We run liquid chromatography samplers in our customers' laboratories and pay for their repairs. We need a horizontal drive module that carries a needle unit sideways over the sample carousel and lowers it into vials, well plates, wash port and needle seat. It works unattended day and night in solvent vapour. A field technician must be able to exchange it whole.

Its lower face closes a compartment kept near 4 °C and must be insulated. The needle must stay where it is when power fails.

The host offers:
- a bar along one long edge, with four M4 screws at 30, 135, 215 and 302 mm from the end and 4 mm pins at 66 and 275 mm
- an end wall with two M4 screws
- a side wall 65 mm beyond the bar's face, with two slots for 5 mm tabs
- room for five bare metal tongues across the bar, 22.5 mm long, 7.5 mm wide at the tip, at 82 mm pitch
- 24 V, step and direction signals, and a stop contact that must cut both motions but leave the sensors alive.

The needle unit weighs 0.5 kg. It bolts to a flat face with two M3 screws and two 3 mm dowels on a 14 mm square, and brings two sensors.

The maker is an instrument firm with machining, sheet metal, moulding, casting, printing and electronics at hand or nearby.

| Need | Target |
|---|---|
| Volume | 800 a year |
| Sideways travel | 160 mm at 200 mm/s |
| Needle stroke | 45 mm at 30 mm/s |
| Piercing force at the needle unit's face | 45 N at 10 mm/s |
| Setting step, both motions | 0.1 mm or finer |
| Supply | 24 V, 24 W |
| Room, length x width x height | 380 x 230 x 170 mm |
| Mass without needle unit | 2.5 kg at most |

## Design

**What the septum does to the frame**

Sideways, the load is light. Carriage, lift and needle unit come to about 1.2 kg, so 10 m/s² takes 12 N plus friction. Piercing is the hard case: 45 N upward on a face that has to hang outside the cover, beside everything that carries it. I put the needle face 87 mm from the rail's middle, so the rail sees 45 x 87 = 3.9 N m of roll, and the host's bar, 133 mm away, sees 6.0 N m.

Two round shafts are the first idea for the guide. Take 12 mm shafts 40 mm apart on a 264 mm span. The roll becomes a pair of 98 N forces, each shaft bends 0.18 mm in opposite directions, and the needle moves 0.8 mm. A profile rail screwed down every 25 mm has no free span. I choose a 12 mm stainless rail, 245 mm long, with two short blocks 35 mm apart. One such block allows roughly 25 N m of roll.

The rail sits on an 8 mm milled 6061 beam. A rib 1.5 mm high is the datum: the rail lies against one flank, the motor bracket and the belt tensioner against the other. Pockets 5.5 mm deep lighten the cold side and leave a 2.5 mm web. The beam's edge takes the host's screws and pins. A 6 mm foot plate, square to the beam, takes the two end-wall screws and much of the piercing moment.

**Sideways: belt**

A screw of 2 mm lead would have to turn at 6000 rpm for 200 mm/s. A 16-tooth pulley of 2 mm pitch moves 32 mm a turn, so 375 rpm is enough. A round 42 mm stepper gives about 0.15 N m running and 0.23 N m at low speed. On a pitch radius of 5.09 mm that is 29 N and 45 N. A sixteenth step is 0.01 mm, and a 500-line encoder reads 0.016 mm a count, so a lost step is seen.

I set the 6 mm belt to 25 N a run, which keeps both runs taut at the 12 N of a normal start. At the 45 N peak one run can go slack, and whether the belt then holds its teeth is to be tested. The idler and the motor's shaft, loaded 16 mm from the motor's face, see 50 N at rest and up to about 2 x 45 = 90 N at that peak. The tensioner slides in 4.5 mm, so an endless belt passes over the flanges, and out 2 mm. A clamp with seven grooves, one for each belt tooth under it, grips the belt to the carriage. Rubber buffers stand 2 mm beyond each end of the travel.

**Down: screw**

A rack with a pinion as small as that pulley would need 45 x 5.09 = 0.23 N m, more than a 28 mm motor has, and would drop the needle without power. I use a 6 mm stainless screw of 2 mm lead with a PEEK nut. Its thread climbs at about 0.13, below a dry friction of 0.2, so it holds by itself.

Friction costs force. The screw passes 0.37, its belt 0.95 and the slider's bushes 0.8, or 0.28 in all. At 30 mm/s (900 rpm) the motor's 0.06 N m gives 2π x 0.06 x 0.28 / 0.002 = 53 N. At 10 mm/s its 0.09 N m gives 79 N. I rate the lift at 50 N, with a 75 N peak.

A motor in line with the screw would bring the height to about 203 mm, against 170 allowed. So it lies beside the slide and drives through a one-to-one belt on 68 mm centres.

The slider runs on two 5 mm ground rods, 30 mm apart. Only the right one guides, through two polymer bushes 33 mm apart. The left one stops the turn, in an acetal bush with an oblong bore that allows 0.3 mm of pitch error either way. Two rods that both guided would bind on that error.

The screw's fixed end has two flanged 4 x 13 mm ball bearings in the rear plate. Disc springs between the outer rings preload them to 25 N, set by one turned spacer, so nobody adjusts anything. The screw also pushes against the bushes' friction, so the front bearing carries 45 / 0.8 + 25 = 81 N at a septum and 75 / 0.8 + 25 = 119 N at the drive's peak. I allow 120 N, a quarter of its static rating. The preload's scatter of 5 N or the motor's full 79 N would make it 124 N, and a slipperier thread more. So the lift driver's current must be capped to keep the screw's thrust below 90 N, which leaves 72 N of the 75 N peak, or the bearing must grow, and it must still be checked with the lift stalled.

The lift is a frame of yoke, rear plate, side plate and a sheet base. It stands on the carriage's end with two M4 screws. These sit 3.5 mm from the edge that the frame tips about, so the 75 N peak at 50 mm pulls each with about 540 N, well under a stainless M4's tightening force of roughly 2.5 kN.

**The cold face**

A 3 mm tongued plate carries one panel of 3 mm closed-cell foam with an adhesive back. Its screws enter from behind, so plate and foam come off together. Four smaller panels, each between two tongues, would leave strips 9 to 14 mm wide bare in line with the tongues. That is about a sixth of the plate, and a cold bridge in a face that must be insulated. So the foam runs on across them and stops at the tongues' roots.

**How the pieces are made**

At 800 a year I see no case for casting tools. Blocks and datum pieces are milled from 6061, and bearing and rod seats are reamed. Flat and bent pieces are laser-cut from 5052 or 304, and the cover plate from 6061, with bends no tighter than the sheet's thickness. The idler, its axle and the spacers are turned. Foam is cut on a steel-rule die. Motors, rail, screw, bearings, belts, pulleys, switches and plugs are bought.

**Leads that move**

An eleven-way flat ribbon serves the carriage. It rolls between a clamp on the beam and one on a bent arm, 54 mm apart, so its radius stays at 27 mm. Seven ways go on to the slider in a second loop of 16 mm radius. Clamps keep the rolling away from the plugs. The harness and the home switch's leads lie in push-in clips, and a fence on the board bracket keeps them out of the arm's path.

The drive board, 62 x 112 mm, is held by the two arms whose tabs enter the host's side wall. The motor supply runs through the host's stop contact, while the 5 V supply doesn't. A small board beside the travel motor joins its leads and the encoder's to a harness.

Two slotted switches on the slider pass along a fixed vane. One is lit only in the top 1 mm of the stroke. The other goes dark 11 mm down, where the host can compare the edge with its step count. "Up" needs a lit switch, so a broken lead never reads as "up".

**Putting it together**

Pins, clips and rail go on the beam first, then motor and bracket, cover plate, foot plate, home switch and carriage. The tensioner goes on slid in, and the belt is looped and drawn with a jack screw. The lift is built aside and doweled to the carriage. Shelf, boards and leads follow, and the foam comes last. In the field the module leaves as a unit: six M4 screws, two pins, the host's plugs and the needle's tubing.

**Check against the brief**

- Travel 160 mm: met, with 2 mm over at each end. 200 mm/s: 25 to 29 N available within 24 W, against about 12 N plus friction; to be tested with both ribbon loops.
- Stroke 45 mm: met, with 1 mm over at each end. 30 mm/s: 47 to 53 N calculated within 24 W; to be tested.
- 45 N at 10 mm/s: 70 to 72 N calculated within 24 W and the cap on the screw's thrust; to be tested, since it rests on a friction of 0.2.
- Setting step: 0.01 mm on both motions by calculation. Sideways this rests on sixteenth steps, since a full step is 0.16 mm; to be tested against the rail's friction.
- Needle held without power: to be tested. If friction falls below about 0.13, the thread no longer locks, and the lift motor needs a brake. Sideways there is no brake; the travel is level, and only friction and the motor's detent hold the carriage. The buyer must still say whether that is enough; if not, this motor needs a brake too.
- 24 V, 24 W: to be tested. The drive board's inlet is laid out for 1.2 A, or 29 W, so I set the drivers' currents to hold the draw to 24 / 24 = 1.0 A. The standing motor gets half its current while the other moves, and the moving one gives up what is still missing. Mechanical output is only 29 x 0.2 = 5.8 W and 50 x 0.03 = 1.5 W, and the 5 V supply takes about 1.2 W; most of the rest is motor loss, which goes with the square of the current. If the standing motor had no loss to save, the moving one's loss in travel would have to fall from 22 W to 17 W, and its current to √(17 / 22) = 0.88. At worst that leaves 25 N sideways, and on the lift 70 N at 10 mm/s and 47 N at 30 mm/s, a little under its rating. The standing motor's hold and these forces are to be tested.
- Room: met without the needle unit, 340 x 201 x 154 mm against 380 x 230 x 170 mm, tabs, rear plate and screw end included.
- Mass: the pieces add up to roughly 2.3 kg, a little over the first estimate of 2.0 kg, against 2.5 kg allowed; to be weighed.
- Host and needle unit interfaces: met as drawn for the edge screws at 30, 135, 215 and 302 mm, the pins at 66 and 275 mm, five tongues at 82 mm pitch and the needle unit's 14 mm square. The brief doesn't place the end-wall screws or side-wall slots, so these need the host's drawing.
- Exchange as a whole: to be tried in the host, for reach to the six screws.
- Stop contact: to be tested; it breaks the supply of both motor drivers and leaves the 5 V alone.
- Insulation: the foam covers the plate up to the tongues' roots; to be tested for sweat in line with the tongues and on them. The heat that 3 mm of foam lets through is still to be worked out.
- Day and night duty in solvent vapour: to be tested on belts, bushes, nut, foam and ribbon loops, for a number of strokes that the host's maker has yet to give. Encoder and home switch are polycarbonate, which acetonitrile attacks, so they need another plastic or a shield.
- Volume of 800: suits these processes; not costed.

The weak spots are my own trades. The lift has no encoder, so steps lost below the second switch go unseen until the slider comes back. This stays open: if the host can't bear it, the lift motor needs an encoder. At the far end of travel the foot plate is 200 mm away. If the edge screws held no moment, even an unpocketed beam would twist enough to lift the needle about 0.5 mm; they do hold some, but the pocketed beam's twist has to be worked out before release, then measured. The motor's supplier must confirm 90 N on the shaft, or its free end needs a bearing. A needle standing further out than its mounting face loads the bushes more and eats into the force in hand.

design.py (build123d, millimetres) builds the pieces and their assembly, and ends with product, the parts list, where each made piece names the folder of its shop programs. Its other words: bodies: what moves as one, the first standing still; joins: how the copies of a body hold; joints: a tree, each at 0 in the pose drawn; flexible: thin and springy; stops: copies that meet at the end of a range; couples: gears, screws, belts and cables; cables: drawn only; order: each copy with the way it comes from, and how far; show: about six seconds of the product at work; stands: false if it is held, hung or bolted down; mounted: what a wall, door or bench holds; part_of: the larger machine; in_place: wound, tied or threaded where it sits; yearly: how many are made in a year; spec: the ratings, loads, sizes and flows of such a product; drives: what moves each axis; tools: tool points with their payload; unit: two parts of one bought reducer or screw. Part 1 of 3:

FILE: design.py
"""Horizontal drive of an HPLC autosampler: a belt-driven carriage with a screw-driven needle lift, standing on its idler end."""

from cmath import rect
from math import atan2, cos, radians, sin, tan, tau
from typing import NamedTuple

from build123d import *


PX, NX, PY, NY, PZ, NZ = (1, 0, 0), (-1, 0, 0), (0, 1, 0), (0, -1, 0), (0, 0, 1), (0, 0, -1)

# Metric threads: pitch, clearance drill, cap head's diameter, key, counterbore's diameter
THREADS = {2: (0.4, 2.4, 3.8, 1.5, 4.4), 2.5: (0.45, 2.9, 4.5, 2, 5), 3: (0.5, 3.4, 5.5, 2.5, 6.2), 4: (0.7, 4.5, 7, 3, 7.6)}
LEAD_IN = 0.3
PRESS, RING_PRESS, SLIP = 0.03, 0.01, 0.01  # a bought pin or ring takes its interference from an undersize reamer
DOWEL_D, DOWEL_L = 3, 8
DOWEL_SLOT, DOWEL_SLOT_DEPTH = (3.6, DOWEL_D + 0.02), DOWEL_L / 2 + 0.5  # where a datum face or another dowel locates a piece in x, a dowel bears on the flanks of a slot
PCB_T, PCB_R, PCB_PLAY = 1.6, 1, 0.2

# Cover: a foam panel on a tongued plate
LENGTH, COVER_W, PLATE_W = 340, 100, 77.5
FOAM_T, PLATE_T = 3, 3
BAYS, BAY, END_BAND = 4, 82, 6
TONGUE_Z = [END_BAND + k * BAY for k in range(BAYS + 1)]
TONGUE_W = 7.5
TONGUE_ROOT, NOTCH_AT_ROOT, NOTCH_AT_TIP = 9, 23, 24  # a tongue's width at its root, and the foam's notch about it
RELIEF_W, RELIEF_UP, RELIEF_DOWN = 3, 17.5, 7.5  # the step in the plain edge, about the fourth tongue
COVER_SCREWS = [(x, z) for x, top in ((7.5, 300), (71, 238)) for z in (50, 155, top)]  # from behind, so that the cover comes off with its foam

# Beam and guide
BEAM_T, BEAM_X, BEAM_TOP, FOOT_T = 8, (2, 78), 312, 6  # its right edge is the mounting face, proud of the cover plate
BEAM_Y = FOAM_T + PLATE_T
SEAT_Y = BEAM_Y + BEAM_T
RIB_H, POCKET_DEPTH, POCKET_R = 1.5, 5.5, 3.25
RAIL_X, RAIL_W, RAIL_H, RAIL_Z, RAIL_PITCH, RAIL_END, RAIL_HOLES, RAIL_SINK = 32, 12, 8, 8, 25, 10, 10, 4.5  # MGN12 rail
RAIL_L = 2 * RAIL_END + (RAIL_HOLES - 1) * RAIL_PITCH
BLOCK_W, BLOCK_L, BLOCK_H, BLOCK_GAP, BLOCK_HOLES, BLOCK_TAP = 27, 34.7, 13, 3, (20, 15), 3.5  # MGN12C block
TRAVEL, OVERRUN = 160, 2
BUFFER_D, BUFFER_H, BUFFER_STEM, BUFFER_Y = 7, 3, (3, 4), 30
FOOT_BACK = 112

# Push-in clips that hold the leads on the beam's open side
WIRE_CLIP, WIRE_CLIP_WALL, WIRE_CLIP_GATE, WIRE_CLIP_STEM = (9, 9, 3), 1, 1.5, (3, 6)
LEFT_LANE, RIGHT_LANE, CROSSING_Z = 7.5, 72.5, 250
RIGHT_CLIPS = (80, 100, 145, 200, 258)  # the leads step over the ribbon's clamp between the second and the third
LANE_CLIPS, CROSSING_CLIP = [(LEFT_LANE, CROSSING_Z), *[(RIGHT_LANE, z) for z in RIGHT_CLIPS]], (62, CROSSING_Z)

# Toothed belts and pulleys: 2 mm pitch, 6 wide, 16 teeth
BELT_PITCH, BELT_W, BELT_BACK, BELT_TOOTH = 2, 6, 0.65, 0.75
TEETH, PULLEY_D, PULLEY_FLANGE, PULLEY_FACE, PULLEY_HUB_D, PULLEY_HUB = 16, 9.7, 1, 7, 13, 6
PULLEY_MID = PULLEY_FLANGE + PULLEY_FACE / 2
PULLEY_L = PULLEY_FLANGE + PULLEY_FACE + PULLEY_HUB
SHAFT_D, FLAT, PILOT_D, PILOT_H, SET_SCREW_L = 5, 0.5, 22, 2, 4
BELT_SLACK, TAKE_UP = 4.5, 2  # the centres close by the first, so that an endless belt passes over flange or hub, and open by the second

# Travel motor with its encoder
MOTOR_AT = Vector(57, 48, 285)  # middle of its front face
MOTOR_D, CAN_L, BELL_L, SHAFT_L, MOTOR_PCD, MOTOR_TAP = 42, 54, 3, 24, 32, 4.5
ENCODER_D, ENCODER_L, ENCODER_FLAT, DISC_D, DISC_AT = 36, 21, 10, 17, 8
ENCODER_LATCH, ENCODER_LATCH_AT = (8, 6, 3), (7, 9.5)  # the cap's latch window: its size, its height and its distance from the end bell
LEAD_OUTLET = (15.5, -14.5)  # on the end bell, toward the foam and down
READER_L, READER_W, READER_H, ENCODER_PLUG = 7, 18, 10, (13, 8, 10)
BRACKET_T = 8
WALL_X = MOTOR_AT.X - BRACKET_T  # motor bracket and tensioner lie against the datum rib here
BELT_X = 41
BELT_Y = MOTOR_AT.Y - PULLEY_D / 2 - BELT_BACK  # back of the run that is clamped

# Idler and tensioner
IDLER_D, IDLER_FLANGE_D, IDLER_W, IDLER_Z = 14, 18, 9, 20.5
IDLER_AT = Vector(WALL_X, BELT_Y + BELT_BACK + BELT_TOOTH + IDLER_D / 2, IDLER_Z)
F684 = (4, 9, 4, 10.3, 1)  # flanged ball bearings: bore, outside, width, flange diameter, flange thickness
MF63, F624 = (3, 6, 2.5, 7.2, 0.6), (4, 13, 5, 15, 1)
AXLE_SPIGOT, AXLE_COLLAR, RING_SHOULDER_D, CLIP_GROOVE, CLIP_T = (5, 7), (7, 1.5), 5.4, 3.2, 0.6
AXLE_SHOULDER = WALL_X - BELT_X - IDLER_W / 2 - F684[4]
AXLE_GROOVE = AXLE_SHOULDER + IDLER_W + 2 * F684[4] + 0.2
AXLE_END = AXLE_GROOVE + 2.4
TENSION_Z, TENSION_FOOT, TENSION_SLOTS, TENSION_SLOT_X, JACK_Y = (-9, 23), (23, 6), (0, 15), 16, 30

# Carriage, about the middle of the blocks' faces at the height of the lift screw
LIFT_X, LIFT_Z = -34, 40
CARRIAGE_AT = Vector(RAIL_X, SEAT_Y + BLOCK_H, LIFT_Z)
CARRIAGE_T, CARRIAGE_Z = 6, (FOOT_T + BUFFER_H + OVERRUN - LIFT_Z, 50)
BLOCK_Z = (-11.5, 23.5)
CARRIAGE_LEFT, CARRIAGE_WAIST, CARRIAGE_RIGHT, CARRIAGE_STEP, LIP = -23.5, 15, 25, 26, (3, 1.5)
BOSS_Y = BELT_Y - CARRIAGE_AT.Y
CLAMP_GROOVE, CLAMP_GROOVES, BOSS_L = 1.2, 7, 14  # a groove for each tooth under the clamp, and a full land at each end
BELT_CLAMP, BELT_CLAMP_SCREWS, BELT_CLAMP_Z = (22, (CLAMP_GROOVES + 1) * BELT_PITCH - CLAMP_GROOVE, 4.5), 15, 43
BRACKET_Z = (LIFT_Z + CARRIAGE_Z[1] + TRAVEL + OVERRUN + BUFFER_H - MOTOR_AT.Z, 24)
BRACKET_BACK, BRACKET_SCREWS, BRACKET_DOWEL = 24, (-20, 15), -3

SWITCH_T, SWITCH_SCREW_Z, SWITCH_Z, SWITCH_Y, SWITCH_HOLES = 2, (199, 205.5), 221, 20, 14
SWITCH_BODY, SWITCH_LUG, SWITCH_SLOT = (12, 10, 6), (3, 19), (3, 7)
HOME_VANE_T, HOME_VANE_L, HOME_VANE_REACH, HOME_VANE_SCREWS = 1, 14, 7.5, (-10.5, -3.5)
HOME_VANE_Z = SWITCH_Z - TRAVEL + OVERRUN - LIFT_Z  # its leading edge

# Needle lift, about the lead screw
STROKE, LIFT_OVERRUN = 45, 1  # from 2 above a 44 deep-well plate to 1 above its floor
LIFT_W, LIFT_BOTTOM, LIFT_TOP, ROD_D, ROD_SPAN = 40, -14, 8, 5, 30
ROD_PLAY, ROD_RELIEF = (0.06, 0.03), 5.5  # the left and the right rod slip into the yoke's wall, and pass free through its arm
YOKE_AT, REAR_AT = Vector(LIFT_X, CARRIAGE_AT.Y, LIFT_Z), Vector(LIFT_X, 122, LIFT_Z)
SLIDER_AT = REAR_AT - (0, LIFT_OVERRUN, 0)
YOKE_WALL, YOKE_ARMS, YOKE_GAP = 7, (25, 31), 20
YOKE_STEP, YOKE_RECESS, YOKE_SCREWS = -6, (10, 4.5), [(17, -10), (27, -10)]  # the slider's lug passes over the right arm, and the nut's hub enters the wall
BASE_T, BASE_X, BASE_YOKE_SCREWS, BASE_REAR_SCREWS = 3, (-19, 18), [(-14, 10), (13.5, 10)], [(-14, 3.5), (6, 3.5)]
REAR_T, REAR_SCREWS = 7, (-9, 7)
REAR_BOSS, SEAT_PLAY = (17, 2), 0.02  # one reamed seat for both bearings: the front ring is bonded on its flange, and the rear one slides
HUMP, HUMP_R, SADDLE_R, SADDLE_ANGLE, HORN_ANGLE = (-11, 16), 5, 12, 38, -22
GUIDE_D, GUIDE_L, GUIDE_SPIGOT, GUIDE_GROOVE = 12, 8, 4, (9, 3)
SLIDER_L, SLIDER_Z, NOSE_W = 21, (-11, 10.4), 18
LUG_H, LUG_PAD = 11, (12, -14.5)
BOSS_D, BOSS_H = 5.5, 3.6  # the board stands high enough for its switches to pass over the lift vane's strip
SLIDER_BOSSES = [(-6, -32.5), (9, -11.5)]
# The needle unit's face stands 1 proud of yoke and rear plate, with two M3 and two 3 H7 for its dowels at the corners of a square
NEEDLE_FACE, NEEDLE_HOLES = SLIDER_AT - (LIFT_W / 2 + 1, SLIDER_L / 2, 0), 14
# The right rod guides, in two flanged bushes at the ends of the lug; the left one only stops the turn, in a bush with an oblong bore
BUSH_D, BUSH_L, BUSH_FLANGE, BUSH_PLAY = 7, 5, (11, 1), 0.03
FLOAT_BUSH, FLOAT, FLOAT_PRESS, FLOAT_PLAY = (8, 7, 6), 0.6, 0.05, 0.08
SCREW_D, SCREW_LEAD, SCREW_WAY, SCREW_GROOVE, SCREW_FLOAT = 6, 2, 7, 2.3, 0.5
SCREW_SHOULDER_D, SPANNER_FLATS = 5.6, (-10, -4)  # a plain collar at the fixed end, with flats for a 5 mm spanner
NUT_FLANGE, NUT_HUB_D, NUT_HUB, NUT_PILOT, NUT_PCD, NUT_SINK = (18.5, 3.5), 9, 4, 10, 13.5, 2
NUT_Y = YOKE_AT.Y + YOKE_WALL + STROKE + LIFT_OVERRUN + NUT_FLANGE[1]  # its flange is the forward stop
SIDE_AT = Vector(LIFT_X + LIFT_W / 2, CARRIAGE_AT.Y + CARRIAGE_T, LIFT_Z)
SIDE_T, SIDE_BOTTOM, SIDE_TOPS, SIDE_STEP, SIDE_HEAD = 9, -26, (1, 12), 1.5, 14
SIDE_ROOM, SIDE_FLOOR = 2, YOKE_STEP - 0.5  # a recess for the slider's lug and the lift vane
SIDE_L = REAR_AT.Y + REAR_T - SIDE_AT.Y
SIDE_ROW, SIDE_SCREWS, SIDE_DOWEL, SIDE_END_SCREWS = 5.5, (-20, -1), -10.5, (-20, -3)

# High-flex ribbon cable: it rolls in a loop between a clamp on the beam and one on an arm of the lift
RIBBON_X, RIBBON_WAYS, RIBBON_D, RIBBON_SQUEEZE = 62.5, 11, 0.6, 0.1
RIBBON_CLAMP, RIBBON_CLAMP_SCREWS, RIBBON_FIXED_Z = (24, 8, 4), 17, 120
RIBBON_MOVING_Z = RIBBON_FIXED_Z - TRAVEL / 2
RIBBON_ARM_AT = Vector(SIDE_AT.X, 68, LIFT_Z + SIDE_BOTTOM)  # the back of its wall and the top of its tray
RIBBON_ARM_T, RIBBON_ARM_R, RIBBON_ARM_BEND, RIBBON_ARM_TOPS = 3, 3, (30, 54), (19, 31)
TRAY_X, TRAY_Y, TRAY_SCREWS = (-SIDE_STEP, 26.5), (-18, 22), [(4, -10), (4, 16)]

# The slider's seven ways roll in a second loop, between a clamp on that arm's tray and one on a wing of the slider
LOOP_X, LOOP_WAYS, LOOP_CLAMP, LOOP_CLAMP_SCREWS = 3.5, 7, (16, 6, 3), 10.5
WING_Y, WING_W, WING_T = -19, 7, 3.5
LOOP_SEATS = [Vector(LOOP_X, 80, RIBBON_ARM_AT.Z), Vector(LOOP_X, SLIDER_AT.Y + WING_Y, LIFT_Z + LUG_H / 2)]

# Lift motor (NEMA 11) and its belt
NEMA11, NEMA11_L, NEMA11_HOLES, NEMA11_SHAFT, NEMA11_TAP = 28, 51, 23, 20, 4
LIFT_CENTRES, LIFT_ANGLE, MOTOR_PLATE_T = 68, 15, 3
LIFT_RUN = Vector(cos(radians(LIFT_ANGLE)), 0, sin(radians(LIFT_ANGLE)))
LIFT_MOTOR_AT = REAR_AT + (0, REAR_T, 0) + LIFT_RUN * LIFT_CENTRES
# The lock nut clamps both inner rings, two spacers and the pulley against the screw's shoulder. Four bearing disc springs in series lie between the outer rings,
# so that the first spacer's length alone sets the preload: 25 N, within 5 N for 0.15 of error, and 0.4 short of flat. The piercing thrust goes past them into the
# front bearing, which then carries 70 N, or 100 N at the drive's peak; an F624 (C0 485 N) bears 120 N along its axis.
SPACER_L, DISC_SPRINGS, DISC_SPRING, DISC_SPRING_FREE = 1.4, 4, (7.2, 12.8, 0.25), 0.5
BEARING_GAP = F624[2] - F624[4]  # where the first spacer begins, from the rear plate's front face
BEARINGS_END = BEARING_GAP + SPACER_L + F624[2]
LIFT_PULLEY_Y = REAR_AT.Y + BEARINGS_END + SPACER_L
LOCK_THREAD = (-1.5, 6.2)  # M4, about the pulley's outer face; its nut is tightened to 1.2 N m against the spanner flats, and the set screws then lock the pulley
MOTOR_PLATE_X, MOTOR_PLATE_TOPS = (-52, 17), (11.5, 17.5)

# Shelf and connector board over the motor; x and y from the middle of the motor's face
SHELF_T, SHELF_X, SHELF_Y, SHELF_SCREWS = 4, (-BRACKET_T, 72), (-23, BRACKET_BACK), (-16, 16)
SHELF_AT = MOTOR_AT + (0, 0, BRACKET_Z[1])
POST_L, POST_AF = 13, 5
POSTS = [(x, y) for x in (19, 59) for y in (-15, 14)]
CONNECTOR_AT = SHELF_AT + (0, 0, SHELF_T + POST_L)
CONNECTOR_X, CONNECTOR_Y = (-7, 77), (-28, 20)

# Board bracket and drive board at the idler end
ARM_AT = Vector(76, 0, 52)  # the wall's inner face and the arms' top
ARM_T, ARM_R, ARM_L, ARM_Y, ARM_TAB = 2.5, 2.5, 67, [(22, 49), (106, 141)], (3, 5)
ARM_TAB_Y = (27, 107)
ARM_FOOT, ARM_FOOT_Y, ARM_FOOT_SCREWS, ARM_NOTCH = 16, (64, FOOT_BACK), [(-9.5, 72), (-9.5, 104)], 9
FENCE_Y, FENCE_H, FENCE_CLIP = (54, 84), 28, (60, 14)  # the wall rises between the leads and the ribbon arm's path, and carries their last clip
STANDOFF_D, STANDOFF_L, STANDOFF_TAP = 4.2, 12, 5
DRIVE_AT, DRIVE_SIZE = Vector(80, 24, ARM_AT.Z - STANDOFF_L - PCB_T), (62, 112)  # it ends 1 short of the arms' shoulders, which meet the host's wall
DRIVE_HOLES = [(x, y) for x in (9, 55) for y in (12, 100)]

# Slider board, about the slider's origin
SLIDER_BOARD_AT = SLIDER_AT + (0, 0, SLIDER_Z[1] + BOSS_H)
SLIDER_BOARD_X, SLIDER_BOARD_Y = (-12, 20), (-59, -3)
# Two slotted switches under the board run along the lift vane's blade. The first is lit in the top 1 of the stroke only, so that no light never reads as up;
# the second goes dark 11 down, past the septum, where the host compares the edge with its count of steps
LIFT_SWITCH, LIFT_SWITCH_SLOT = (5.5, 4, 5.7), (3, 4.5)  # the tallest housing on the TCPT1350's footprint: across, along and high; its slot's width and depth
SLOT_FLOOR, BLADE_GAP = SLIDER_BOARD_AT.Z - LIFT_SWITCH[2] + LIFT_SWITCH_SLOT[1], 0.5  # the blade runs this close to the slots' floor, so it crosses the beam of a low housing too
BLADE_X, BLADE_END, UP_BAND, DEPTH_EDGE = 13.4, -38, 1, 11
UP_SENSOR, DEPTH_SENSOR = (BLADE_X, BLADE_END + UP_BAND), (BLADE_X, BLADE_END + DEPTH_EDGE)
FINE_SOCKET, FINE_SOCKET_AT, FINE_WAY, FINE_PLUG_IN = (9, 4.25, 2.9), (17, -9), 1, 3  # JST SH, under the board, with its mouth to the right
FLEX_SOCKET, FLEX_SOCKETS = (15.2, 5.2, 1.9), {"J2": (4.5, -52, 0), "J3": (-5.5, -13.5, -90)}
# The slider's ways of the ribbon, from pin 1 of the drive board's socket; the ribbon lands on the slider's socket turned over, way n on pin 8 - n
SLIDER_WAYS = ["LIFT_UP", "LIFT_DEPTH", "VIAL", "CRASH", "GND", "+5V", "GND"]

# Lift vane, about the side plate's origin: a flat strip over the yoke's right arm
VANE_T, VANE_R, VANE_Z = 1, 1, LUG_H / 2 + 0.7
VANE_Y, VANE_EDGE = (1.5, YOKE_ARMS[1] - CARRIAGE_T), -0.5
# Its blade stands up into the switches' slots; its leg stands on the floor of the side plate's recess, and its heel takes two screws below the slider's path
VANE_BLADE_X, VANE_BLADE_END, VANE_BLADE_TOP, VANE_RIB = BLADE_X - LIFT_W / 2, SLIDER_AT.Y + BLADE_END - SIDE_AT.Y, SLOT_FLOOR - BLADE_GAP - SIDE_AT.Z, -3
VANE_HEEL_Y, VANE_HEEL_Z, VANE_SCREWS = (26.5, 42.5), (-13, 0.5), [(31, -9.5), (38, -9.5)]

# Keyed wire-to-board connectors, JST PH
WAY, SOCKET_ENDS, SOCKET_WALL, PIN, PIN_L, PIN_HOLE = 2, 3.9, 0.6, 0.5, 3.4, 0.75
SOCKET_H, SOCKET_D, SOCKET_OFFSET, SIDE_SOCKET, PLUG_IN, PLUG_OUT = 6, 4.5, 0.55, (1.35, 6.25, 4.8), 4.8, 2


class Socket(NamedTuple):
    """A socket on a board: the middle of its row of pins, its turn, and whether the plug comes from the side."""
    ways: int
    x: float
    y: float
    turn: float = 0
    side: bool = False

    @property
    def seat(self):
        return Pos(self.x, self.y, PCB_T) * Rot(0, 0, self.turn)

    @property
    def mouth(self):
        return self.seat * mouth_of(self.side)

    @property
    def pins(self):
        return [(self.seat * Pos(x, 0, 0)).position for x in spread(self.ways, WAY)]


DRIVE_SOCKETS = {"J1": Socket(4, 47, DRIVE_SIZE[1] - SIDE_SOCKET[1], 180, True),  # 24 V and the stop loop
                 "J2": Socket(16, 23, DRIVE_SIZE[1] - SIDE_SOCKET[1], 180, True),  # the host's signals
                 "J3": Socket(10, 43, 25, 180, True), "J4": Socket(RIBBON_WAYS, 19, 37), "J5": Socket(3, 9, 66)}
CONNECTOR_SOCKETS = {"J1": Socket(10, 5, -4, 0, True), "J2": Socket(4, 31, CONNECTOR_Y[0] + SIDE_SOCKET[1], 0, True),
                     "J3": Socket(5, 55, CONNECTOR_Y[0] + SIDE_SOCKET[1], 0, True), "J4": Socket(5, 72, -14, 90)}


class Holes(NamedTuple):
    """Like holes: their mouths, the way into the metal, and their size and depth."""
    kind: str
    d: float
    at: list
    way: tuple
    depth: float
    blind: bool = False
    mouth: float = 0  # diameter of the chamfer, countersink or counterbore
    sunk: float = 0  # depth of the counterbore

    @property
    def drill(self):
        return round(self.d - THREADS[self.d][0], 2) if self.kind == "tap" else round(max(0.955 * self.d, self.d - 0.2), 1) if self.kind == "ream" else self.d

    @property
    def both_ends(self):
        return self.kind == "ream" and not self.blind

    @property
    def drilled(self):
        return self.depth + self.blind * (3 * THREADS[self.d][0] if self.kind == "tap" else 1 if self.kind == "ream" else 0)


def tapped(m, at, way, depth, blind=True):
    return Holes("tap", m, at, way, depth, blind, m + 0.4)


def reamed(d, at, way, depth, blind=True):
    return Holes("ream", d, at, way, depth, blind, round(d + 2 * LEAD_IN, 1))


def drilled(d, at, way, depth, blind=False):
    return Holes("drill", d, at, way, depth, blind, d + 0.4)


def clearance(m, at, way, depth):
    return drilled(THREADS[m][1], at, way, depth)


def counterbored(m, at, way, depth, below=0.3):
    return Holes("drill", THREADS[m][1], at, way, depth, False, THREADS[m][4], m + below)


def drill(table):
    """Puts a table's holes into the piece that is being built."""
    for h in table.values():
        with Locations(*[Plane(p, z_dir=-Vector(h.way)) for p in h.at]):
            if h.sunk:
                CounterBoreHole(h.d / 2, h.mouth / 2, h.sunk, h.depth)
            elif h.mouth:
                CounterSinkHole(h.d / 2, h.mouth / 2, h.depth, 90)
            else:
                Hole(h.d / 2, h.depth)
            if h.both_ends:
                with Locations(Pos(0, 0, -h.depth) * Rot(180, 0, 0)):
                    Cone(0, h.mouth / 2, h.mouth / 2, align=BELOW, mode=Mode.SUBTRACT)
            if h.blind:
                Hole(h.drill / 2, h.drilled)
                with Locations((0, 0, -h.drilled)):
                    Cone(0, h.drill / 2, h.drill / 2 * tan(radians(20)), align=BELOW, mode=Mode.SUBTRACT)


ABOVE, BELOW = (Align.CENTER, Align.CENTER, Align.MIN), (Align.CENTER, Align.CENTER, Align.MAX)


def spread(count, pitch):
    return [(k - (count - 1) / 2) * pitch for k in range(count)]


def outline(*corners):
    """A face through corners (u, v) or (u, v, radius)."""
    with BuildSketch(mode=Mode.PRIVATE) as face:
        area = sum(a[0] * b[1] - a[1] * b[0] for a, b in zip(corners, corners[1:] + corners[:1]))
        Polygon(*[c[:2] for c in corners[::1 if area > 0 else -1]], align=None)
        for u, v, radius in (c for c in corners if len(c) == 3 and c[2]):
            fillet(face.vertices().sort_by_distance((u, v, 0))[0], radius)
    return face.sketch


def patch(u, v, radius=0):
    """A rectangle from u[0] to u[1] and v[0] to v[1]."""
    return outline((u[0], v[0], radius), (u[1], v[0], radius), (u[1], v[1], radius), (u[0], v[1], radius))


def about(middle, width):
    return middle - width / 2, middle + width / 2


def turned(*corners):
    """Revolves a half section of corners (diameter, z) about Z."""
    revolve(Plane.XZ * outline(*[(d / 2, z) for d, z in corners]), Axis.Z)


def oblong(u, v, length, width):
    """A slot along u, over all."""
    with BuildSketch(mode=Mode.PRIVATE) as slot:
        with Locations((u, v)):
            SlotOverall(length, width)
    return slot.sketch


def belt_slots(screws, inward):
    """Slots for M3 in a piece that sets a belt; the piece slackens the belt by moving at the angle inward."""
    with BuildSketch(mode=Mode.PRIVATE) as slots:
        with Locations(*[Pos(*p) * Rot(0, 0, inward) * Pos((TAKE_UP - BELT_SLACK) / 2, 0) for p in screws]):
            SlotCenterToCenter(BELT_SLACK + TAKE_UP, THREADS[3][1])
    return slots.sketch


def facing(y):
    """The plane at y, seen from the foam side: u is x, v is z."""
    return Plane.XZ.offset(-y)


# ---------------------------------------------------------------- cover

def cover_outline(*corners):
    """What plate and foam share; corners are those of the tongued side."""
    up, down = TONGUE_Z[3] + RELIEF_UP, TONGUE_Z[3] - RELIEF_DOWN
    return outline((0, 0, 1), (PLATE_W, 0, 0.5), *corners, (PLATE_W, LENGTH, 0.5), (0, LENGTH, 1),
                   (0, up, 0.5), (RELIEF_W, up, 0.5), (RELIEF_W, down, 0.5), (0, down - RELIEF_W, 0.5))


def panel_outline():
    """It covers the plate up to the tongues' roots, and reaches out between the tongues."""
    return cover_outline(*[corner for low, high in zip(TONGUE_Z, TONGUE_Z[1:])
                           for corner in ((PLATE_W, low + NOTCH_AT_ROOT / 2, 0.5), (COVER_W, low + NOTCH_AT_TIP / 2, 0.5),
                                          (COVER_W, high - NOTCH_AT_TIP / 2, 0.5), (PLATE_W, high - NOTCH_AT_ROOT / 2, 0.5))])


def make_foam_panel():
    with BuildPart() as panel:
        extrude(panel_outline(), FOAM_T)
    return panel.part


COVER_PLATE_HOLES = {"screws": tapped(3, [(x, z, 0) for x, z in COVER_SCREWS], PZ, PLATE_T, False)}


def cover_plate_outline():
    tongues = [corner for z in TONGUE_Z for root, tip in [(about(z, TONGUE_ROOT), about(z, TONGUE_W))]
               for corner in ((PLATE_W, root[0], 0.5), (COVER_W, tip[0], 0.5), (COVER_W, tip[1], 0.5), (PLATE_W, root[1], 0.5))]
    return cover_outline(*tongues)


def make_cover_plate():
    with BuildPart() as plate:
        extrude(cover_plate_outline(), PLATE_T)
        drill(COVER_PLATE_HOLES)
    return plate.part


# ---------------------------------------------------------------- frame

FOOT_SCREWS, FOOT_DOWELS, FOOT_ROW = (10, 42, 72), (20, 56), BEAM_Y + 4.5
BEAM_BAYS = [*[((13, 26), z) for z in ((20, 114), (126, 246), (258, 302))], *[((38, 65.5), z) for z in ((46, 114), (126, 244))]]
# The host has a plain bar up to 15 wide for the beam's edge, and a wall for the foot plate, which takes the piercing moment; no lead passes either face
HOST_SCREWS, HOST_PINS, HOST_PIN, HOST_FOOT_SCREWS = (30, 135, 215, 302), (66, 275), (4, 10), [(66.5, 30), (34, 107)]
BEAM_HOLES = {
    "rail": tapped(3, [(RAIL_X, 0, RAIL_Z + RAIL_END + k * RAIL_PITCH) for k in range(RAIL_HOLES)], NY, BEAM_T, False),
    "tensioner": tapped(3, [(WALL_X + TENSION_SLOT_X, 0, IDLER_Z + z) for z in TENSION_SLOTS], NY, BEAM_T, False),
    "ribbon clamp": tapped(3, [(x, 0, RIBBON_FIXED_Z) for x in about(RIBBON_X, RIBBON_CLAMP_SCREWS)], NY, BEAM_T, False),
    "wire clips": drilled(WIRE_CLIP_STEM[0], [(x, 0, z) for x, z in (*LANE_CLIPS, CROSSING_CLIP)], NY, BEAM_T),
    "bracket dowel": reamed(DOWEL_D - PRESS, [(WALL_X + BRACKET_T / 2, 0, MOTOR_AT.Z + BRACKET_DOWEL)], NY, DOWEL_L / 2),
    "cover": counterbored(3, [(x, 0, z) for x, z in COVER_SCREWS], NY, BEAM_T, below=0),
    "bracket": counterbored(4, [(WALL_X + BRACKET_T / 2, -BEAM_T, MOTOR_AT.Z + z) for z in BRACKET_SCREWS], PY, BEAM_T),
    "foot": tapped(3, [(x, FOOT_ROW - SEAT_Y, FOOT_T) for x in FOOT_SCREWS], PZ, 8.5),
    "foot dowels": reamed(DOWEL_D - PRESS, [(x, FOOT_ROW - SEAT_Y, FOOT_T) for x in FOOT_DOWELS], PZ, DOWEL_L / 2),
    "switch": tapped(3, [(BEAM_X[0], -BEAM_T / 2, z) for z in SWITCH_SCREW_Z], PX, 7),
    "host": tapped(4, [(BEAM_X[1], -BEAM_T / 2, z) for z in HOST_SCREWS], NX, 7),  # four M4 to the sampler's frame
    "host pins": reamed(HOST_PIN[0] - PRESS, [(BEAM_X[1], -BEAM_T / 2, z) for z in HOST_PINS], NX, 6)}


def make_beam():
    with BuildPart() as beam:
        extrude(facing(0) * patch(BEAM_X, (FOOT_T, BEAM_TOP)), BEAM_T)
        extrude(facing(0) * patch((RAIL_X + RAIL_W / 2, WALL_X), (FOOT_T, BEAM_TOP)), -RIB_H)  # datum rib
        for x, z in BEAM_BAYS:
            extrude(facing(-BEAM_T) * patch(x, z, POCKET_R), -POCKET_DEPTH, mode=Mode.SUBTRACT)
        drill(BEAM_HOLES)
    return beam.part


FOOT_WINDOW = ((12, 56), (40, 102), 8)
FOOT_HOLES = {
    "beam": counterbored(3, [(x, FOOT_ROW, 0) for x in FOOT_SCREWS], PZ, FOOT_T),
    "jack": counterbored(3, [(WALL_X + BRACKET_T / 2, JACK_Y, 0)], PZ, FOOT_T),
    "dowel": reamed(DOWEL_D, [(FOOT_DOWELS[1], FOOT_ROW, FOOT_T)], NZ, FOOT_T, False),
    "host": tapped(4, [(x, y, 0) for x, y in HOST_FOOT_SCREWS], PZ, FOOT_T, False),
    "buffer": drilled(BUFFER_STEM[0], [(RAIL_X, BUFFER_Y, FOOT_T)], NZ, FOOT_T),
    "bracket": tapped(3, [(ARM_AT.X + x, y, FOOT_T) for x, y in ARM_FOOT_SCREWS], NZ, FOOT_T, False)}


def make_foot_plate():
    with BuildPart() as foot:
        extrude(outline((BEAM_X[0], BEAM_Y), (BEAM_X[1], BEAM_Y), (BEAM_X[1], FOOT_BACK, 2), (BEAM_X[0], FOOT_BACK, 8)), FOOT_T)
        extrude(patch(*FOOT_WINDOW), FOOT_T, mode=Mode.SUBTRACT)
        extrude(Plane.XY.offset(FOOT_T) * oblong(FOOT_DOWELS[0], FOOT_ROW, *DOWEL_SLOT), -DOWEL_SLOT_DEPTH, mode=Mode.SUBTRACT)
        chamfer(foot.edges(Select.LAST).group_by(Axis.Z)[-1], LEAD_IN)
        drill(FOOT_HOLES)
    return foot.part


MOTOR_SCREWS = [(MOTOR_PCD / 2 * cos(radians(a)), MOTOR_PCD / 2 * sin(radians(a))) for a in range(45, 360, 90)]
BRACKET_FOOT = SEAT_Y - MOTOR_AT.Y
BRACKET_HOLES = {
    "motor": counterbored(3, [(-BRACKET_T, y, z) for y, z in MOTOR_SCREWS], PX, BRACKET_T),
    "pilot": Holes("bore", PILOT_D, [(0, 0, 0)], NX, BRACKET_T, mouth=PILOT_D + 1),
    "beam": tapped(4, [(-BRACKET_T / 2, BRACKET_FOOT, z) for z in BRACKET_SCREWS], PY, 8),
    "shelf": tapped(3, [(-BRACKET_T / 2, y, BRACKET_Z[1]) for y in SHELF_SCREWS], NZ, 7),
    "buffer": drilled(BUFFER_STEM[0], [(-BRACKET_T / 2, BUFFER_Y - MOTOR_AT.Y, BRACKET_Z[0])], PZ, BUFFER_STEM[1] + 1, True)}


def make_motor_bracket():
    with BuildPart() as bracket:
        low, high = BRACKET_Z
        extrude(Plane.YZ * outline((BRACKET_FOOT, low), (-6, low, 5), (BRACKET_BACK, -17, 8), (BRACKET_BACK, high, 2), (BRACKET_FOOT, high)), -BRACKET_T)
        extrude(facing(BRACKET_FOOT) * oblong(-BRACKET_T / 2, BRACKET_DOWEL, *DOWEL_SLOT), -DOWEL_SLOT_DEPTH, mode=Mode.SUBTRACT)
        drill(BRACKET_HOLES)
    return bracket.part


SHELF_HOLES = {"bracket": clearance(3, [(-BRACKET_T / 2, y, SHELF_T) for y in SHELF_SCREWS], NZ, SHELF_T),
               "posts": tapped(3, [(x, y, SHELF_T) for x, y in POSTS], NZ, SHELF_T, False)}


def make_shelf():
    with BuildPart() as shelf:
        extrude(patch(SHELF_X, SHELF_Y, 2), SHELF_T)
        drill(SHELF_HOLES)
    return shelf.part


ARM_DROP = ARM_AT.Z - FOOT_T
STANDOFFS = [(DRIVE_AT.X - ARM_AT.X + x, DRIVE_AT.Y + y) for x, y in DRIVE_HOLES]
ARM_HOLES = {"standoffs": Holes("drill", STANDOFF_D, [(x, y, 0) for x, y in STANDOFFS], NZ, ARM_T),
             "wire clip": Holes("drill", WIRE_CLIP_STEM[0], [(ARM_T, *FENCE_CLIP)], NX, ARM_T)}


def arm_outline(k, start):
    """An arm's flat from x = start to its end, with the tab that enters the host's wall."""
    (near, far), tab = ARM_Y[k], (ARM_TAB_Y[k], ARM_TAB_Y[k] + ARM_TAB[1])
    root = [(ARM_L, near, 0.5), (ARM_L, tab[0], 0.5)] if tab[0] > near + 1 else [(ARM_L + ARM_TAB[0], near, 1)]
    tip = [(ARM_L + ARM_TAB[0], tab[0], 1)] * (len(root) - 1) + [(ARM_L + ARM_TAB[0], tab[1], 1), (ARM_L, tab[1], 0.5)]
    return outline((start, near), *root, *tip, (ARM_L, far, 1), (start, far))


def wall_outline():
    """The upright between its bends, with the fence: u is y, v is z."""
    top, bottom = -ARM_R - ARM_T, ARM_R + ARM_T - ARM_DROP
    (a, b), (c, d), (near, far) = *ARM_Y, FENCE_Y
    return outline((a, top), (a, top - 12, 3), (ARM_FOOT_Y[0], bottom + 6, 3), (ARM_FOOT_Y[0], bottom), (ARM_FOOT_Y[1], bottom), (ARM_FOOT_Y[1], bottom + 6, 3),
                   (d, top - 12, 3), (d, top), (c, top), (c, -ARM_NOTCH, 2), (far, -ARM_NOTCH, 2), (far, FENCE_H, 4), (near, FENCE_H, 4), (near, -ARM_NOTCH, 2), (b, -ARM_NOTCH, 2), (b, top))


def arm_foot_outline():
    return outline((-ARM_R, ARM_FOOT_Y[0]), (-ARM_R, ARM_FOOT_Y[1]), (-ARM_FOOT, ARM_FOOT_Y[1], 2), (-ARM_FOOT, ARM_FOOT_Y[0], 2))


def bend_section(x, z, quadrant, radius=ARM_R, sheet=ARM_T):
    """A quarter ring about (x, z) that lies toward the quadrant's two signs."""
    with BuildSketch(mode=Mode.PRIVATE) as ring:
        with Locations((x, z)):
            Circle(radius + sheet)
            Circle(radius, mode=Mode.SUBTRACT)
        add(patch((x, x + 9 * quadrant[0]), (z, z + 9 * quadrant[1])), mode=Mode.INTERSECT)
    return ring.sketch


def make_board_bracket():
    reach = ARM_R + ARM_T
    with BuildPart() as bracket:
        extrude(Plane.YZ * wall_outline(), ARM_T)
        for k, (near, far) in enumerate(ARM_Y):
            extrude(facing(far) * bend_section(reach, -reach, (-1, 1)), far - near)
            extrude(arm_outline(k, reach), -ARM_T)
        extrude(facing(ARM_FOOT_Y[1]) * bend_section(-ARM_R, reach - ARM_DROP, (1, -1)), ARM_FOOT_Y[1] - ARM_FOOT_Y[0])
        extrude(Plane.XY.offset(-ARM_DROP) * arm_foot_outline(), ARM_T)
        drill(ARM_HOLES)
        with Locations(*[(x, y, -ARM_DROP) for x, y in ARM_FOOT_SCREWS]):
            Hole(THREADS[3][1] / 2, ARM_T)
    return bracket.part


SWITCH_PLATE_SCREWS = [(BEAM_Y + BEAM_T / 2 - SWITCH_Y, z - SWITCH_Z) for z in SWITCH_SCREW_Z]
SWITCH_PLATE_HOLES = {"switch": tapped(2, [(0, v, SWITCH_T) for v in about(0, SWITCH_HOLES)], NZ, SWITCH_T, False)}


def make_switch_plate():
    with BuildPart() as plate:
        extrude(outline((-14, -27, 1.5), (-5, -27, 1.5), (5, -12, 3), (5, 11, 2), (-5, 11, 2), (-14, -8, 3)), SWITCH_T)
        with Locations(*SWITCH_PLATE_SCREWS):
            Hole(THREADS[3][1] / 2)
        drill(SWITCH_PLATE_HOLES)
    return plate.part


# ---------------------------------------------------------------- idler

TENSION_BASE = SEAT_Y - IDLER_AT.Y
TENSIONER_HOLES = {"axle": reamed(AXLE_SPIGOT[0], [(0, 0, 0)], PX, BRACKET_T, False),
                   "jack": tapped(3, [(BRACKET_T / 2, JACK_Y - IDLER_AT.Y, TENSION_Z[0])], PZ, 11)}


def make_tensioner():
    low, high = TENSION_Z
    with BuildPart() as block:
        extrude(Plane.YZ * outline((TENSION_BASE, low), (9, low, 6), (9, 6, 6), (TENSION_BASE + 12, high, 4), (TENSION_BASE, high)), BRACKET_T)
        extrude(Plane.YZ * patch((TENSION_BASE, TENSION_BASE + TENSION_FOOT[1]), TENSION_Z), TENSION_FOOT[0])
        extrude(facing(TENSION_BASE) * belt_slots([(TENSION_SLOT_X, z) for z in TENSION_SLOTS], 90), -TENSION_FOOT[1], mode=Mode.SUBTRACT)
        drill(TENSIONER_HOLES)
    return block.part


IDLER_RIM, IDLER_BORE = (IDLER_W - PULLEY_FACE) / 2, F684[1] - RING_PRESS


def make_idler():
    bore = IDLER_BORE
    with BuildPart() as idler:
        turned((bore + 2 * LEAD_IN, 0), (IDLER_FLANGE_D, 0), (IDLER_FLANGE_D, IDLER_RIM), (IDLER_D, IDLER_RIM), (IDLER_D, IDLER_W - IDLER_RIM),
               (IDLER_FLANGE_D, IDLER_W - IDLER_RIM), (IDLER_FLANGE_D, IDLER_W), (bore + 2 * LEAD_IN, IDLER_W), (bore, IDLER_W - LEAD_IN), (bore, LEAD_IN))
    return idler.part


AXLE_SPIGOT_D, AXLE_JOURNAL_D, GROOVE_W = AXLE_SPIGOT[0] + PRESS, F684[0] - SLIP, CLIP_T + 0.05


def make_idler_axle():
    collar_d, collar = AXLE_COLLAR
    with BuildPart() as axle:
        turned((0, -AXLE_SPIGOT[1]), (AXLE_SPIGOT_D - 2 * LEAD_IN, -AXLE_SPIGOT[1]), (AXLE_SPIGOT_D, LEAD_IN - AXLE_SPIGOT[1]), (AXLE_SPIGOT_D, 0),
               (collar_d, 0), (collar_d, collar), (RING_SHOULDER_D, collar), (RING_SHOULDER_D, AXLE_SHOULDER), (AXLE_JOURNAL_D, AXLE_SHOULDER),
               (AXLE_JOURNAL_D, AXLE_GROOVE), (CLIP_GROOVE, AXLE_GROOVE), (CLIP_GROOVE, AXLE_GROOVE + GROOVE_W), (AXLE_JOURNAL_D, AXLE_GROOVE + GROOVE_W),
               (AXLE_JOURNAL_D, AXLE_END - LEAD_IN), (AXLE_JOURNAL_D - 2 * LEAD_IN, AXLE_END), (0, AXLE_END))
    return axle.part


# ---------------------------------------------------------------- carriage

BLOCK_SCREWS = [(x, z) for x in about(0, BLOCK_HOLES[0]) for z in about(0, BLOCK_HOLES[1])]
CARRIAGE_ARM = SIDE_AT.X - RAIL_X  # its end is the datum for the yoke's side
CARRIAGE_HOLES = {
    "blocks": counterbored(3, [(x, CARRIAGE_T, z + middle) for middle in BLOCK_Z for x, z in BLOCK_SCREWS], NY, CARRIAGE_T, below=0),
    "belt clamp": tapped(3, [(x, BOSS_Y, BELT_CLAMP_Z) for x in about(BELT_X - RAIL_X, BELT_CLAMP_SCREWS)], NY, 7),
    "side plate": clearance(4, [(CARRIAGE_ARM + SIDE_ROW, 0, z) for z in SIDE_SCREWS], PY, CARRIAGE_T),
    "vane": tapped(2.5, [(CARRIAGE_LEFT, CARRIAGE_T / 2, HOME_VANE_Z + v + 8) for v in HOME_VANE_SCREWS], PX, 6)}


def make_carriage():
    low, high = CARRIAGE_Z
    with BuildPart() as carriage:
        extrude(facing(0) * outline((CARRIAGE_ARM, low, 1), (CARRIAGE_WAIST, low, 2), (CARRIAGE_WAIST, CARRIAGE_STEP, 6), (CARRIAGE_RIGHT, CARRIAGE_STEP + 10, 3),
                                    (CARRIAGE_RIGHT, high, 2), (CARRIAGE_LEFT, high, 5), (CARRIAGE_LEFT, LIFT_TOP, 5.5), (CARRIAGE_ARM, LIFT_TOP)), -CARRIAGE_T)
        extrude(facing(0) * patch(about(BELT_X - RAIL_X, BELT_CLAMP[0]), about(BELT_CLAMP_Z, BOSS_L), 2), -BOSS_Y)
        extrude(facing(0) * patch((-BLOCK_W / 2 - LIP[0], -BLOCK_W / 2), CARRIAGE_Z), LIP[1])  # datum lip for the blocks
        extrude(facing(0) * oblong(CARRIAGE_ARM + SIDE_ROW, SIDE_DOWEL, *DOWEL_SLOT), -CARRIAGE_T, mode=Mode.SUBTRACT)
        drill(CARRIAGE_HOLES)
    return carriage.part


BELT_CLAMP_HOLES = {"screws": clearance(3, [(x, 0, BELT_CLAMP[2]) for x in about(0, BELT_CLAMP_SCREWS)], NZ, BELT_CLAMP[2])}
CLAMP_CHANNEL = BELT_W + 0.5
CLAMP_DEPTH = BELT_BACK - 0.15  # it squeezes the belt's back


def clamp_grooves():
    with BuildSketch(mode=Mode.PRIVATE) as grooves:
        with GridLocations(0, BELT_PITCH, 1, CLAMP_GROOVES):
            SlotCenterToCenter(CLAMP_CHANNEL, CLAMP_GROOVE)
    return grooves.sketch


def make_belt_clamp():
    width, length, height = BELT_CLAMP
    with BuildPart() as clamp:
        extrude(patch(about(0, width), about(0, length), 2), height)
        extrude(patch(about(0, CLAMP_CHANNEL), about(0, length)), CLAMP_DEPTH, mode=Mode.SUBTRACT)
        extrude(clamp_grooves(), BELT_BACK + BELT_TOOTH, mode=Mode.SUBTRACT)
        drill(BELT_CLAMP_HOLES)
    return clamp.part


RIBBON_CLAMP_HOLES = {"screws": clearance(3, [(x, 0, RIBBON_CLAMP[2]) for x in about(0, RIBBON_CLAMP_SCREWS)], NZ, RIBBON_CLAMP[2])}
LOOP_CLAMP_HOLES = {"screws": clearance(2.5, [(x, 0, LOOP_CLAMP[2]) for x in about(0, LOOP_CLAMP_SCREWS)], NZ, LOOP_CLAMP[2])}
RIBBON_CHANNEL = RIBBON_D - RIBBON_SQUEEZE


def cable_clamp(size, ways, holes):
    width, length, height = size
    with BuildPart() as clamp:
        extrude(patch(about(0, width), about(0, length), 2), height)
        extrude(patch(about(0, (ways + 1) * RIBBON_D), about(0, length)), RIBBON_CHANNEL, mode=Mode.SUBTRACT)
        drill(holes)
    return clamp.part


def make_ribbon_clamp():
    return cable_clamp(RIBBON_CLAMP, RIBBON_WAYS, RIBBON_CLAMP_HOLES)


def make_loop_clamp():
    return cable_clamp(LOOP_CLAMP, LOOP_WAYS, LOOP_CLAMP_HOLES)


def loop_clamp_screws(seat, depth):
    return tapped(2.5, [tuple(seat + (x, 0, 0)) for x in about(0, LOOP_CLAMP_SCREWS)], NZ, depth, False)


RIBBON_SEAT = Vector(RIBBON_X, RIBBON_ARM_AT.Y, RIBBON_MOVING_Z) - RIBBON_ARM_AT
RIBBON_ARM_HOLES = {"clamp": tapped(3, [(x, 0, RIBBON_SEAT.Z) for x in about(RIBBON_SEAT.X, RIBBON_CLAMP_SCREWS)], NY, RIBBON_ARM_T, False),
                    "loop clamp": loop_clamp_screws(LOOP_SEATS[0] - RIBBON_ARM_AT, RIBBON_ARM_T)}


def tray_outline():
    """The flat that the lift's loop rolls on, up to the bend."""
    (left, right), (front, back), (start, end), root = TRAY_X, TRAY_Y, RIBBON_ARM_BEND, RIBBON_ARM_R
    return outline((left, front, 2), (right, front, 2), (right, root + 3, 1.5), (start, root + 3, 1.5), (start, root), (end, root), (end, back - 10, 3), (start, back, 3), (left, back, 2))


def ribbon_wall_outline():
    """The upright above the bend: u is x, v is z."""
    (start, end), (low, high), root, tip = RIBBON_ARM_BEND, RIBBON_ARM_TOPS, RIBBON_ARM_R, RIBBON_SEAT.X + RIBBON_CLAMP[0] / 2
    return outline((start, root), (end, root), (end, root + 5, 3), (tip, root + 10, 3), (tip, high, 2), (end + 6, high, 3), (start, low, 3))


def make_ribbon_arm():
    (start, end), radius, sheet = RIBBON_ARM_BEND, RIBBON_ARM_R, RIBBON_ARM_T
    with BuildPart() as arm:
        extrude(tray_outline(), -sheet)
        extrude(Plane.YZ.offset(start) * bend_section(radius, radius, (-1, -1), radius, sheet), end - start)
        extrude(facing(0) * ribbon_wall_outline(), sheet)
        with Locations(*TRAY_SCREWS):
            Hole(THREADS[3][1] / 2, sheet)
        drill(RIBBON_ARM_HOLES)
    return arm.part


def make_home_vane():
    back = CARRIAGE_T / 2
    with BuildPart() as vane:
        extrude(outline((back, -HOME_VANE_L + 8, 1), (back, 8, 1), (-back, 8, 1), (-back, 0, 1), (-back - HOME_VANE_REACH, 0, 0.5), (-back - HOME_VANE_REACH, -HOME_VANE_L + 8, 1)), HOME_VANE_T)
        with Locations(*[(0, v + 8) for v in HOME_VANE_SCREWS]):
            Hole(THREADS[2.5][1] / 2)
    return vane.part

SIDE_HOLES = {
    "yoke": clearance(3, [(SIDE_T, y - CARRIAGE_T, z) for y, z in YOKE_SCREWS], NX, SIDE_T),
    "rear plate": clearance(3, [(SIDE_T, SIDE_L - REAR_T / 2, z) for z in REAR_SCREWS], NX, SIDE_T),
    "lift vane": tapped(2.5, [(SIDE_ROOM, y, z) for y, z in VANE_SCREWS], PX, SIDE_T - SIDE_ROOM, False),
    "ribbon arm": tapped(3, [tuple(RIBBON_ARM_AT - SIDE_AT + (x, y, 0)) for x, y in TRAY_SCREWS], PZ, 6),
    "carriage": tapped(4, [(SIDE_ROW, 0, z) for z in SIDE_SCREWS], PY, 7.5),
    "dowel": reamed(DOWEL_D - PRESS, [(SIDE_ROW, 0, SIDE_DOWEL)], PY, DOWEL_L / 2),
    "motor plate": tapped(3, [(SIDE_ROW, SIDE_L, z) for z in SIDE_END_SCREWS], NY, 7.5)}


def make_side_plate():
    low, high = SIDE_TOPS
    end, near, far, deep = SIDE_L - REAR_T, VANE_HEEL_Y[0] - 0.5, VANE_HEEL_Y[1] + 0.5, VANE_HEEL_Z[0] - 0.5
    with BuildPart() as side:
        extrude(Plane.YZ * outline((0, SIDE_BOTTOM), (SIDE_L, SIDE_BOTTOM), (SIDE_L, high), (end - 1, high, 1), (end - 1, low, 3.5), (SIDE_HEAD, low, 3.5), (SIDE_HEAD, LIFT_TOP, 2), (0, LIFT_TOP)), SIDE_T)
        extrude(Plane.YZ * patch((0, SIDE_L), (SIDE_BOTTOM, LIFT_BOTTOM)), -SIDE_STEP)  # ledge for yoke and rear plate
        extrude(Plane.YZ * outline((0, SIDE_FLOOR), (near, SIDE_FLOOR), (near, deep, POCKET_R), (far, deep, POCKET_R), (far, SIDE_FLOOR), (end, SIDE_FLOOR, POCKET_R), (end, high), (0, high)),
                SIDE_ROOM, mode=Mode.SUBTRACT)
        drill(SIDE_HOLES)
    return side.part


# ---------------------------------------------------------------- needle lift

RODS = about(0, ROD_SPAN)
YOKE_HOLES = {"left rod": reamed(ROD_D + ROD_PLAY[0], [(RODS[0], 0, 0)], PY, YOKE_WALL),
              "left rod's relief": drilled(ROD_RELIEF, [(RODS[0], YOKE_ARMS[0], 0)], NY, YOKE_ARMS[0] - YOKE_WALL, True),
              "right rod": reamed(ROD_D + ROD_PLAY[1], [(RODS[1], 0, 0)], PY, YOKE_WALL, False),
              "bearing": reamed(MF63[1] - RING_PRESS, [(0, 0, 0)], PY, YOKE_WALL - YOKE_RECESS[1]),
              "nut's hub": Holes("seat", YOKE_RECESS[0], [(0, YOKE_WALL, 0)], NY, YOKE_RECESS[1], mouth=YOKE_RECESS[0] + 2 * LEAD_IN),
              "base": tapped(3, [(x, y, LIFT_BOTTOM) for x, y in BASE_YOKE_SCREWS[:1]], PZ, 6),
              "base, right arm": tapped(3, [(x, y, LIFT_BOTTOM) for x, y in BASE_YOKE_SCREWS[1:]], PZ, YOKE_STEP - LIFT_BOTTOM, False),
              "side plate": tapped(3, [(LIFT_W / 2, y, z) for y, z in YOKE_SCREWS], NX, (LIFT_W - YOKE_GAP) / 2, False)}


def make_yoke():
    side, gap, (left, right) = LIFT_W / 2, YOKE_GAP / 2, YOKE_ARMS
    with BuildPart() as yoke:
        extrude(Plane.XY.offset(LIFT_BOTTOM) * outline((-side, 0), (side, 0), (side, right), (gap, right), (gap, YOKE_WALL), (-gap, YOKE_WALL), (-gap, left), (-side, left)),
                LIFT_TOP - LIFT_BOTTOM)
        extrude(facing(right) * patch((gap, side), (YOKE_STEP, LIFT_TOP)), right - YOKE_WALL, mode=Mode.SUBTRACT)
        drill(YOKE_HOLES)
    return yoke.part


def make_lift_base():
    span = REAR_AT.Y - YOKE_AT.Y
    (left, right), end = BASE_X, span + REAR_T + 3
    with BuildPart() as base:
        extrude(outline((left, 0, 2), (right, 0, 2), (right, span, 2), (right - 8, end, 2), (left, end, 2)), -BASE_T)  # the lift motor's plate slides past the cut corner
        with Locations(*BASE_YOKE_SCREWS, *[(x, y + span) for x, y in BASE_REAR_SCREWS]):
            Hole(THREADS[3][1] / 2)
    return base.part


VANE_BENDS = (VANE_BLADE_X + VANE_T / 2 + VANE_R, VANE_Z + VANE_T + VANE_R), (SIDE_ROOM - VANE_T - VANE_R, VANE_Z - VANE_R)  # the centres of the blade's and the leg's


def vane_strip_outline():
    """The flat between the two bends."""
    (left, _), (right, _), (front, back) = *VANE_BENDS, VANE_Y
    return outline((left, front), (right, front), (right, SIDE_HEAD), (VANE_EDGE, SIDE_HEAD), (VANE_EDGE, back, 0.5), (VANE_RIB, back, 0.5), (VANE_RIB, VANE_BLADE_END, 0.5), (left, VANE_BLADE_END))


def vane_blade_outline():
    """u is y, v is z."""
    return patch((VANE_Y[0], VANE_BLADE_END), (VANE_BENDS[0][1], VANE_BLADE_TOP))


def vane_leg_outline():
    """u is y, v is z; the slider's wing passes over the heel."""
    front, top, (near, far), (low, heel) = VANE_Y[0], VANE_BENDS[1][1], VANE_HEEL_Y, VANE_HEEL_Z
    with BuildSketch(mode=Mode.PRIVATE) as leg:
        add(outline((front, top), (front, SIDE_FLOOR, 1), (near, SIDE_FLOOR, 0.5), (near, low, 3), (far, low, 3), (far, heel, 3), (SIDE_HEAD, heel, 1), (SIDE_HEAD, top)))
        with Locations(*VANE_SCREWS):
            Circle(THREADS[2.5][1] / 2, mode=Mode.SUBTRACT)
    return leg.sketch


def make_lift_vane():
    with BuildPart() as vane:
        extrude(Plane.XY.offset(VANE_Z) * vane_strip_outline(), VANE_T)
        for centre, quadrant, end in zip(VANE_BENDS, ((-1, -1), (1, 1)), (VANE_BLADE_END, SIDE_HEAD)):
            extrude(facing(end) * bend_section(*centre, quadrant, VANE_R, VANE_T), end - VANE_Y[0])
        extrude(Plane.YZ.offset(VANE_BLADE_X - VANE_T / 2) * vane_blade_outline(), VANE_T)
        extrude(Plane.YZ.offset(SIDE_ROOM - VANE_T) * vane_leg_outline(), VANE_T)
    return vane.part


# The rods are pressed through until they stop on the press's table, flush with the back face
REAR_HOLES = {"rods": reamed(ROD_D - PRESS, [(x, 0, 0) for x in RODS], PY, REAR_T, False),
              "bearings": reamed(F624[1] + SEAT_PLAY, [(0, 0, 0)], PY, REAR_T + REAR_BOSS[1], False),
              "tubing guide": reamed(GUIDE_SPIGOT, [(HUMP[0], REAR_T, HUMP[1])], NY, REAR_T, False),
              "base": tapped(3, [(x, y, LIFT_BOTTOM) for x, y in BASE_REAR_SCREWS], PZ, 6),
              "side plate": tapped(3, [(LIFT_W / 2, REAR_T / 2, z) for z in REAR_SCREWS], NX, 9)}


def make_rear_plate():
    side, left = LIFT_W / 2, HUMP[0] - HUMP_R
    saddle = Vector(HUMP) + Vector(HUMP_R + SADDLE_R, 0).rotate(Axis.Z, SADDLE_ANGLE)
    with BuildPart() as plate:
        with BuildSketch(facing(0)):
            with BuildLine():
                hump = CenterArc(HUMP, HUMP_R, SADDLE_ANGLE, 180 - SADDLE_ANGLE)
                horn = CenterArc(saddle, SADDLE_R, 180 + SADDLE_ANGLE, 180 + HORN_ANGLE - SADDLE_ANGLE) @ 1  # the needle's tubing lies in this saddle
                step = JernArc((left, LIFT_TOP + 1), (0, -1), 4.25, -60)
                Polyline(hump @ 1, step @ 0)
                Polyline(step @ 1, (-side, (step @ 1).Y - 1), (-side, LIFT_BOTTOM), (side, LIFT_BOTTOM), (side, 10), horn + (1.2, 0), horn)
            make_face()
        extrude(amount=-REAR_T)
        with BuildSketch(facing(REAR_T)):
            Circle(REAR_BOSS[0] / 2)
        extrude(amount=-REAR_BOSS[1])
        drill(REAR_HOLES)
    return plate.part


GUIDE_SPIGOT_D = GUIDE_SPIGOT + PRESS


def make_tubing_guide():
    low, high = about(GUIDE_L / 2, GUIDE_GROOVE[1])
    with BuildPart() as guide:
        turned((0, -REAR_T), (GUIDE_SPIGOT_D - 2 * LEAD_IN, -REAR_T), (GUIDE_SPIGOT_D, LEAD_IN - REAR_T), (GUIDE_SPIGOT_D, 0), (GUIDE_D, 0), (GUIDE_D, low),
               (GUIDE_GROOVE[0], low), (GUIDE_GROOVE[0], high), (GUIDE_D, high), (GUIDE_D, GUIDE_L - 1), (GUIDE_D - 2, GUIDE_L), (0, GUIDE_L))
    return guide.part


NOSE_Y, NEEDLE_X, BUSH_STEP = NUT_Y - SLIDER_AT.Y, NEEDLE_FACE.X - LIFT_X, BUSH_FLANGE[1] + 0.2
NEEDLE_CORNERS = [[(NEEDLE_X, -SLIDER_L / 2 + way * z, z) for z in about(0, NEEDLE_HOLES)] for way in (1, -1)]
SLIDER_HOLES = {
    "bushes": reamed(BUSH_D, [(RODS[1], -BUSH_STEP, 0)], NY, -NOSE_Y - BUSH_STEP, False),
    "left rod": drilled(ROD_D + 1, [(RODS[0], -SLIDER_L, 0)], PY, SLIDER_L - FLOAT_BUSH[2]),
    "screw": Holes("drill", SCREW_WAY, [(0, 0, 0)], NY, -NOSE_Y - NUT_PILOT, mouth=F624[3] + 1, sunk=F624[4] + 0.5),
    "nut pilot": Holes("seat", NUT_HUB_D, [(0, NOSE_Y, 0)], PY, NUT_PILOT + 0.5, mouth=NUT_HUB_D + 2 * LEAD_IN),
    "nut": tapped(2, [(0, NOSE_Y, z) for z in about(0, NUT_PCD)], PY, 5.5),
    "board": tapped(2.5, [(x, y, SLIDER_Z[1] + BOSS_H) for x, y in SLIDER_BOSSES], NZ, 5.2),
    "loop clamp": loop_clamp_screws(LOOP_SEATS[1] - SLIDER_AT, WING_T),
    "needle unit": tapped(3, NEEDLE_CORNERS[0], PX, 6),
    "needle unit's dowels": reamed(DOWEL_D, NEEDLE_CORNERS[1], PX, 5)}
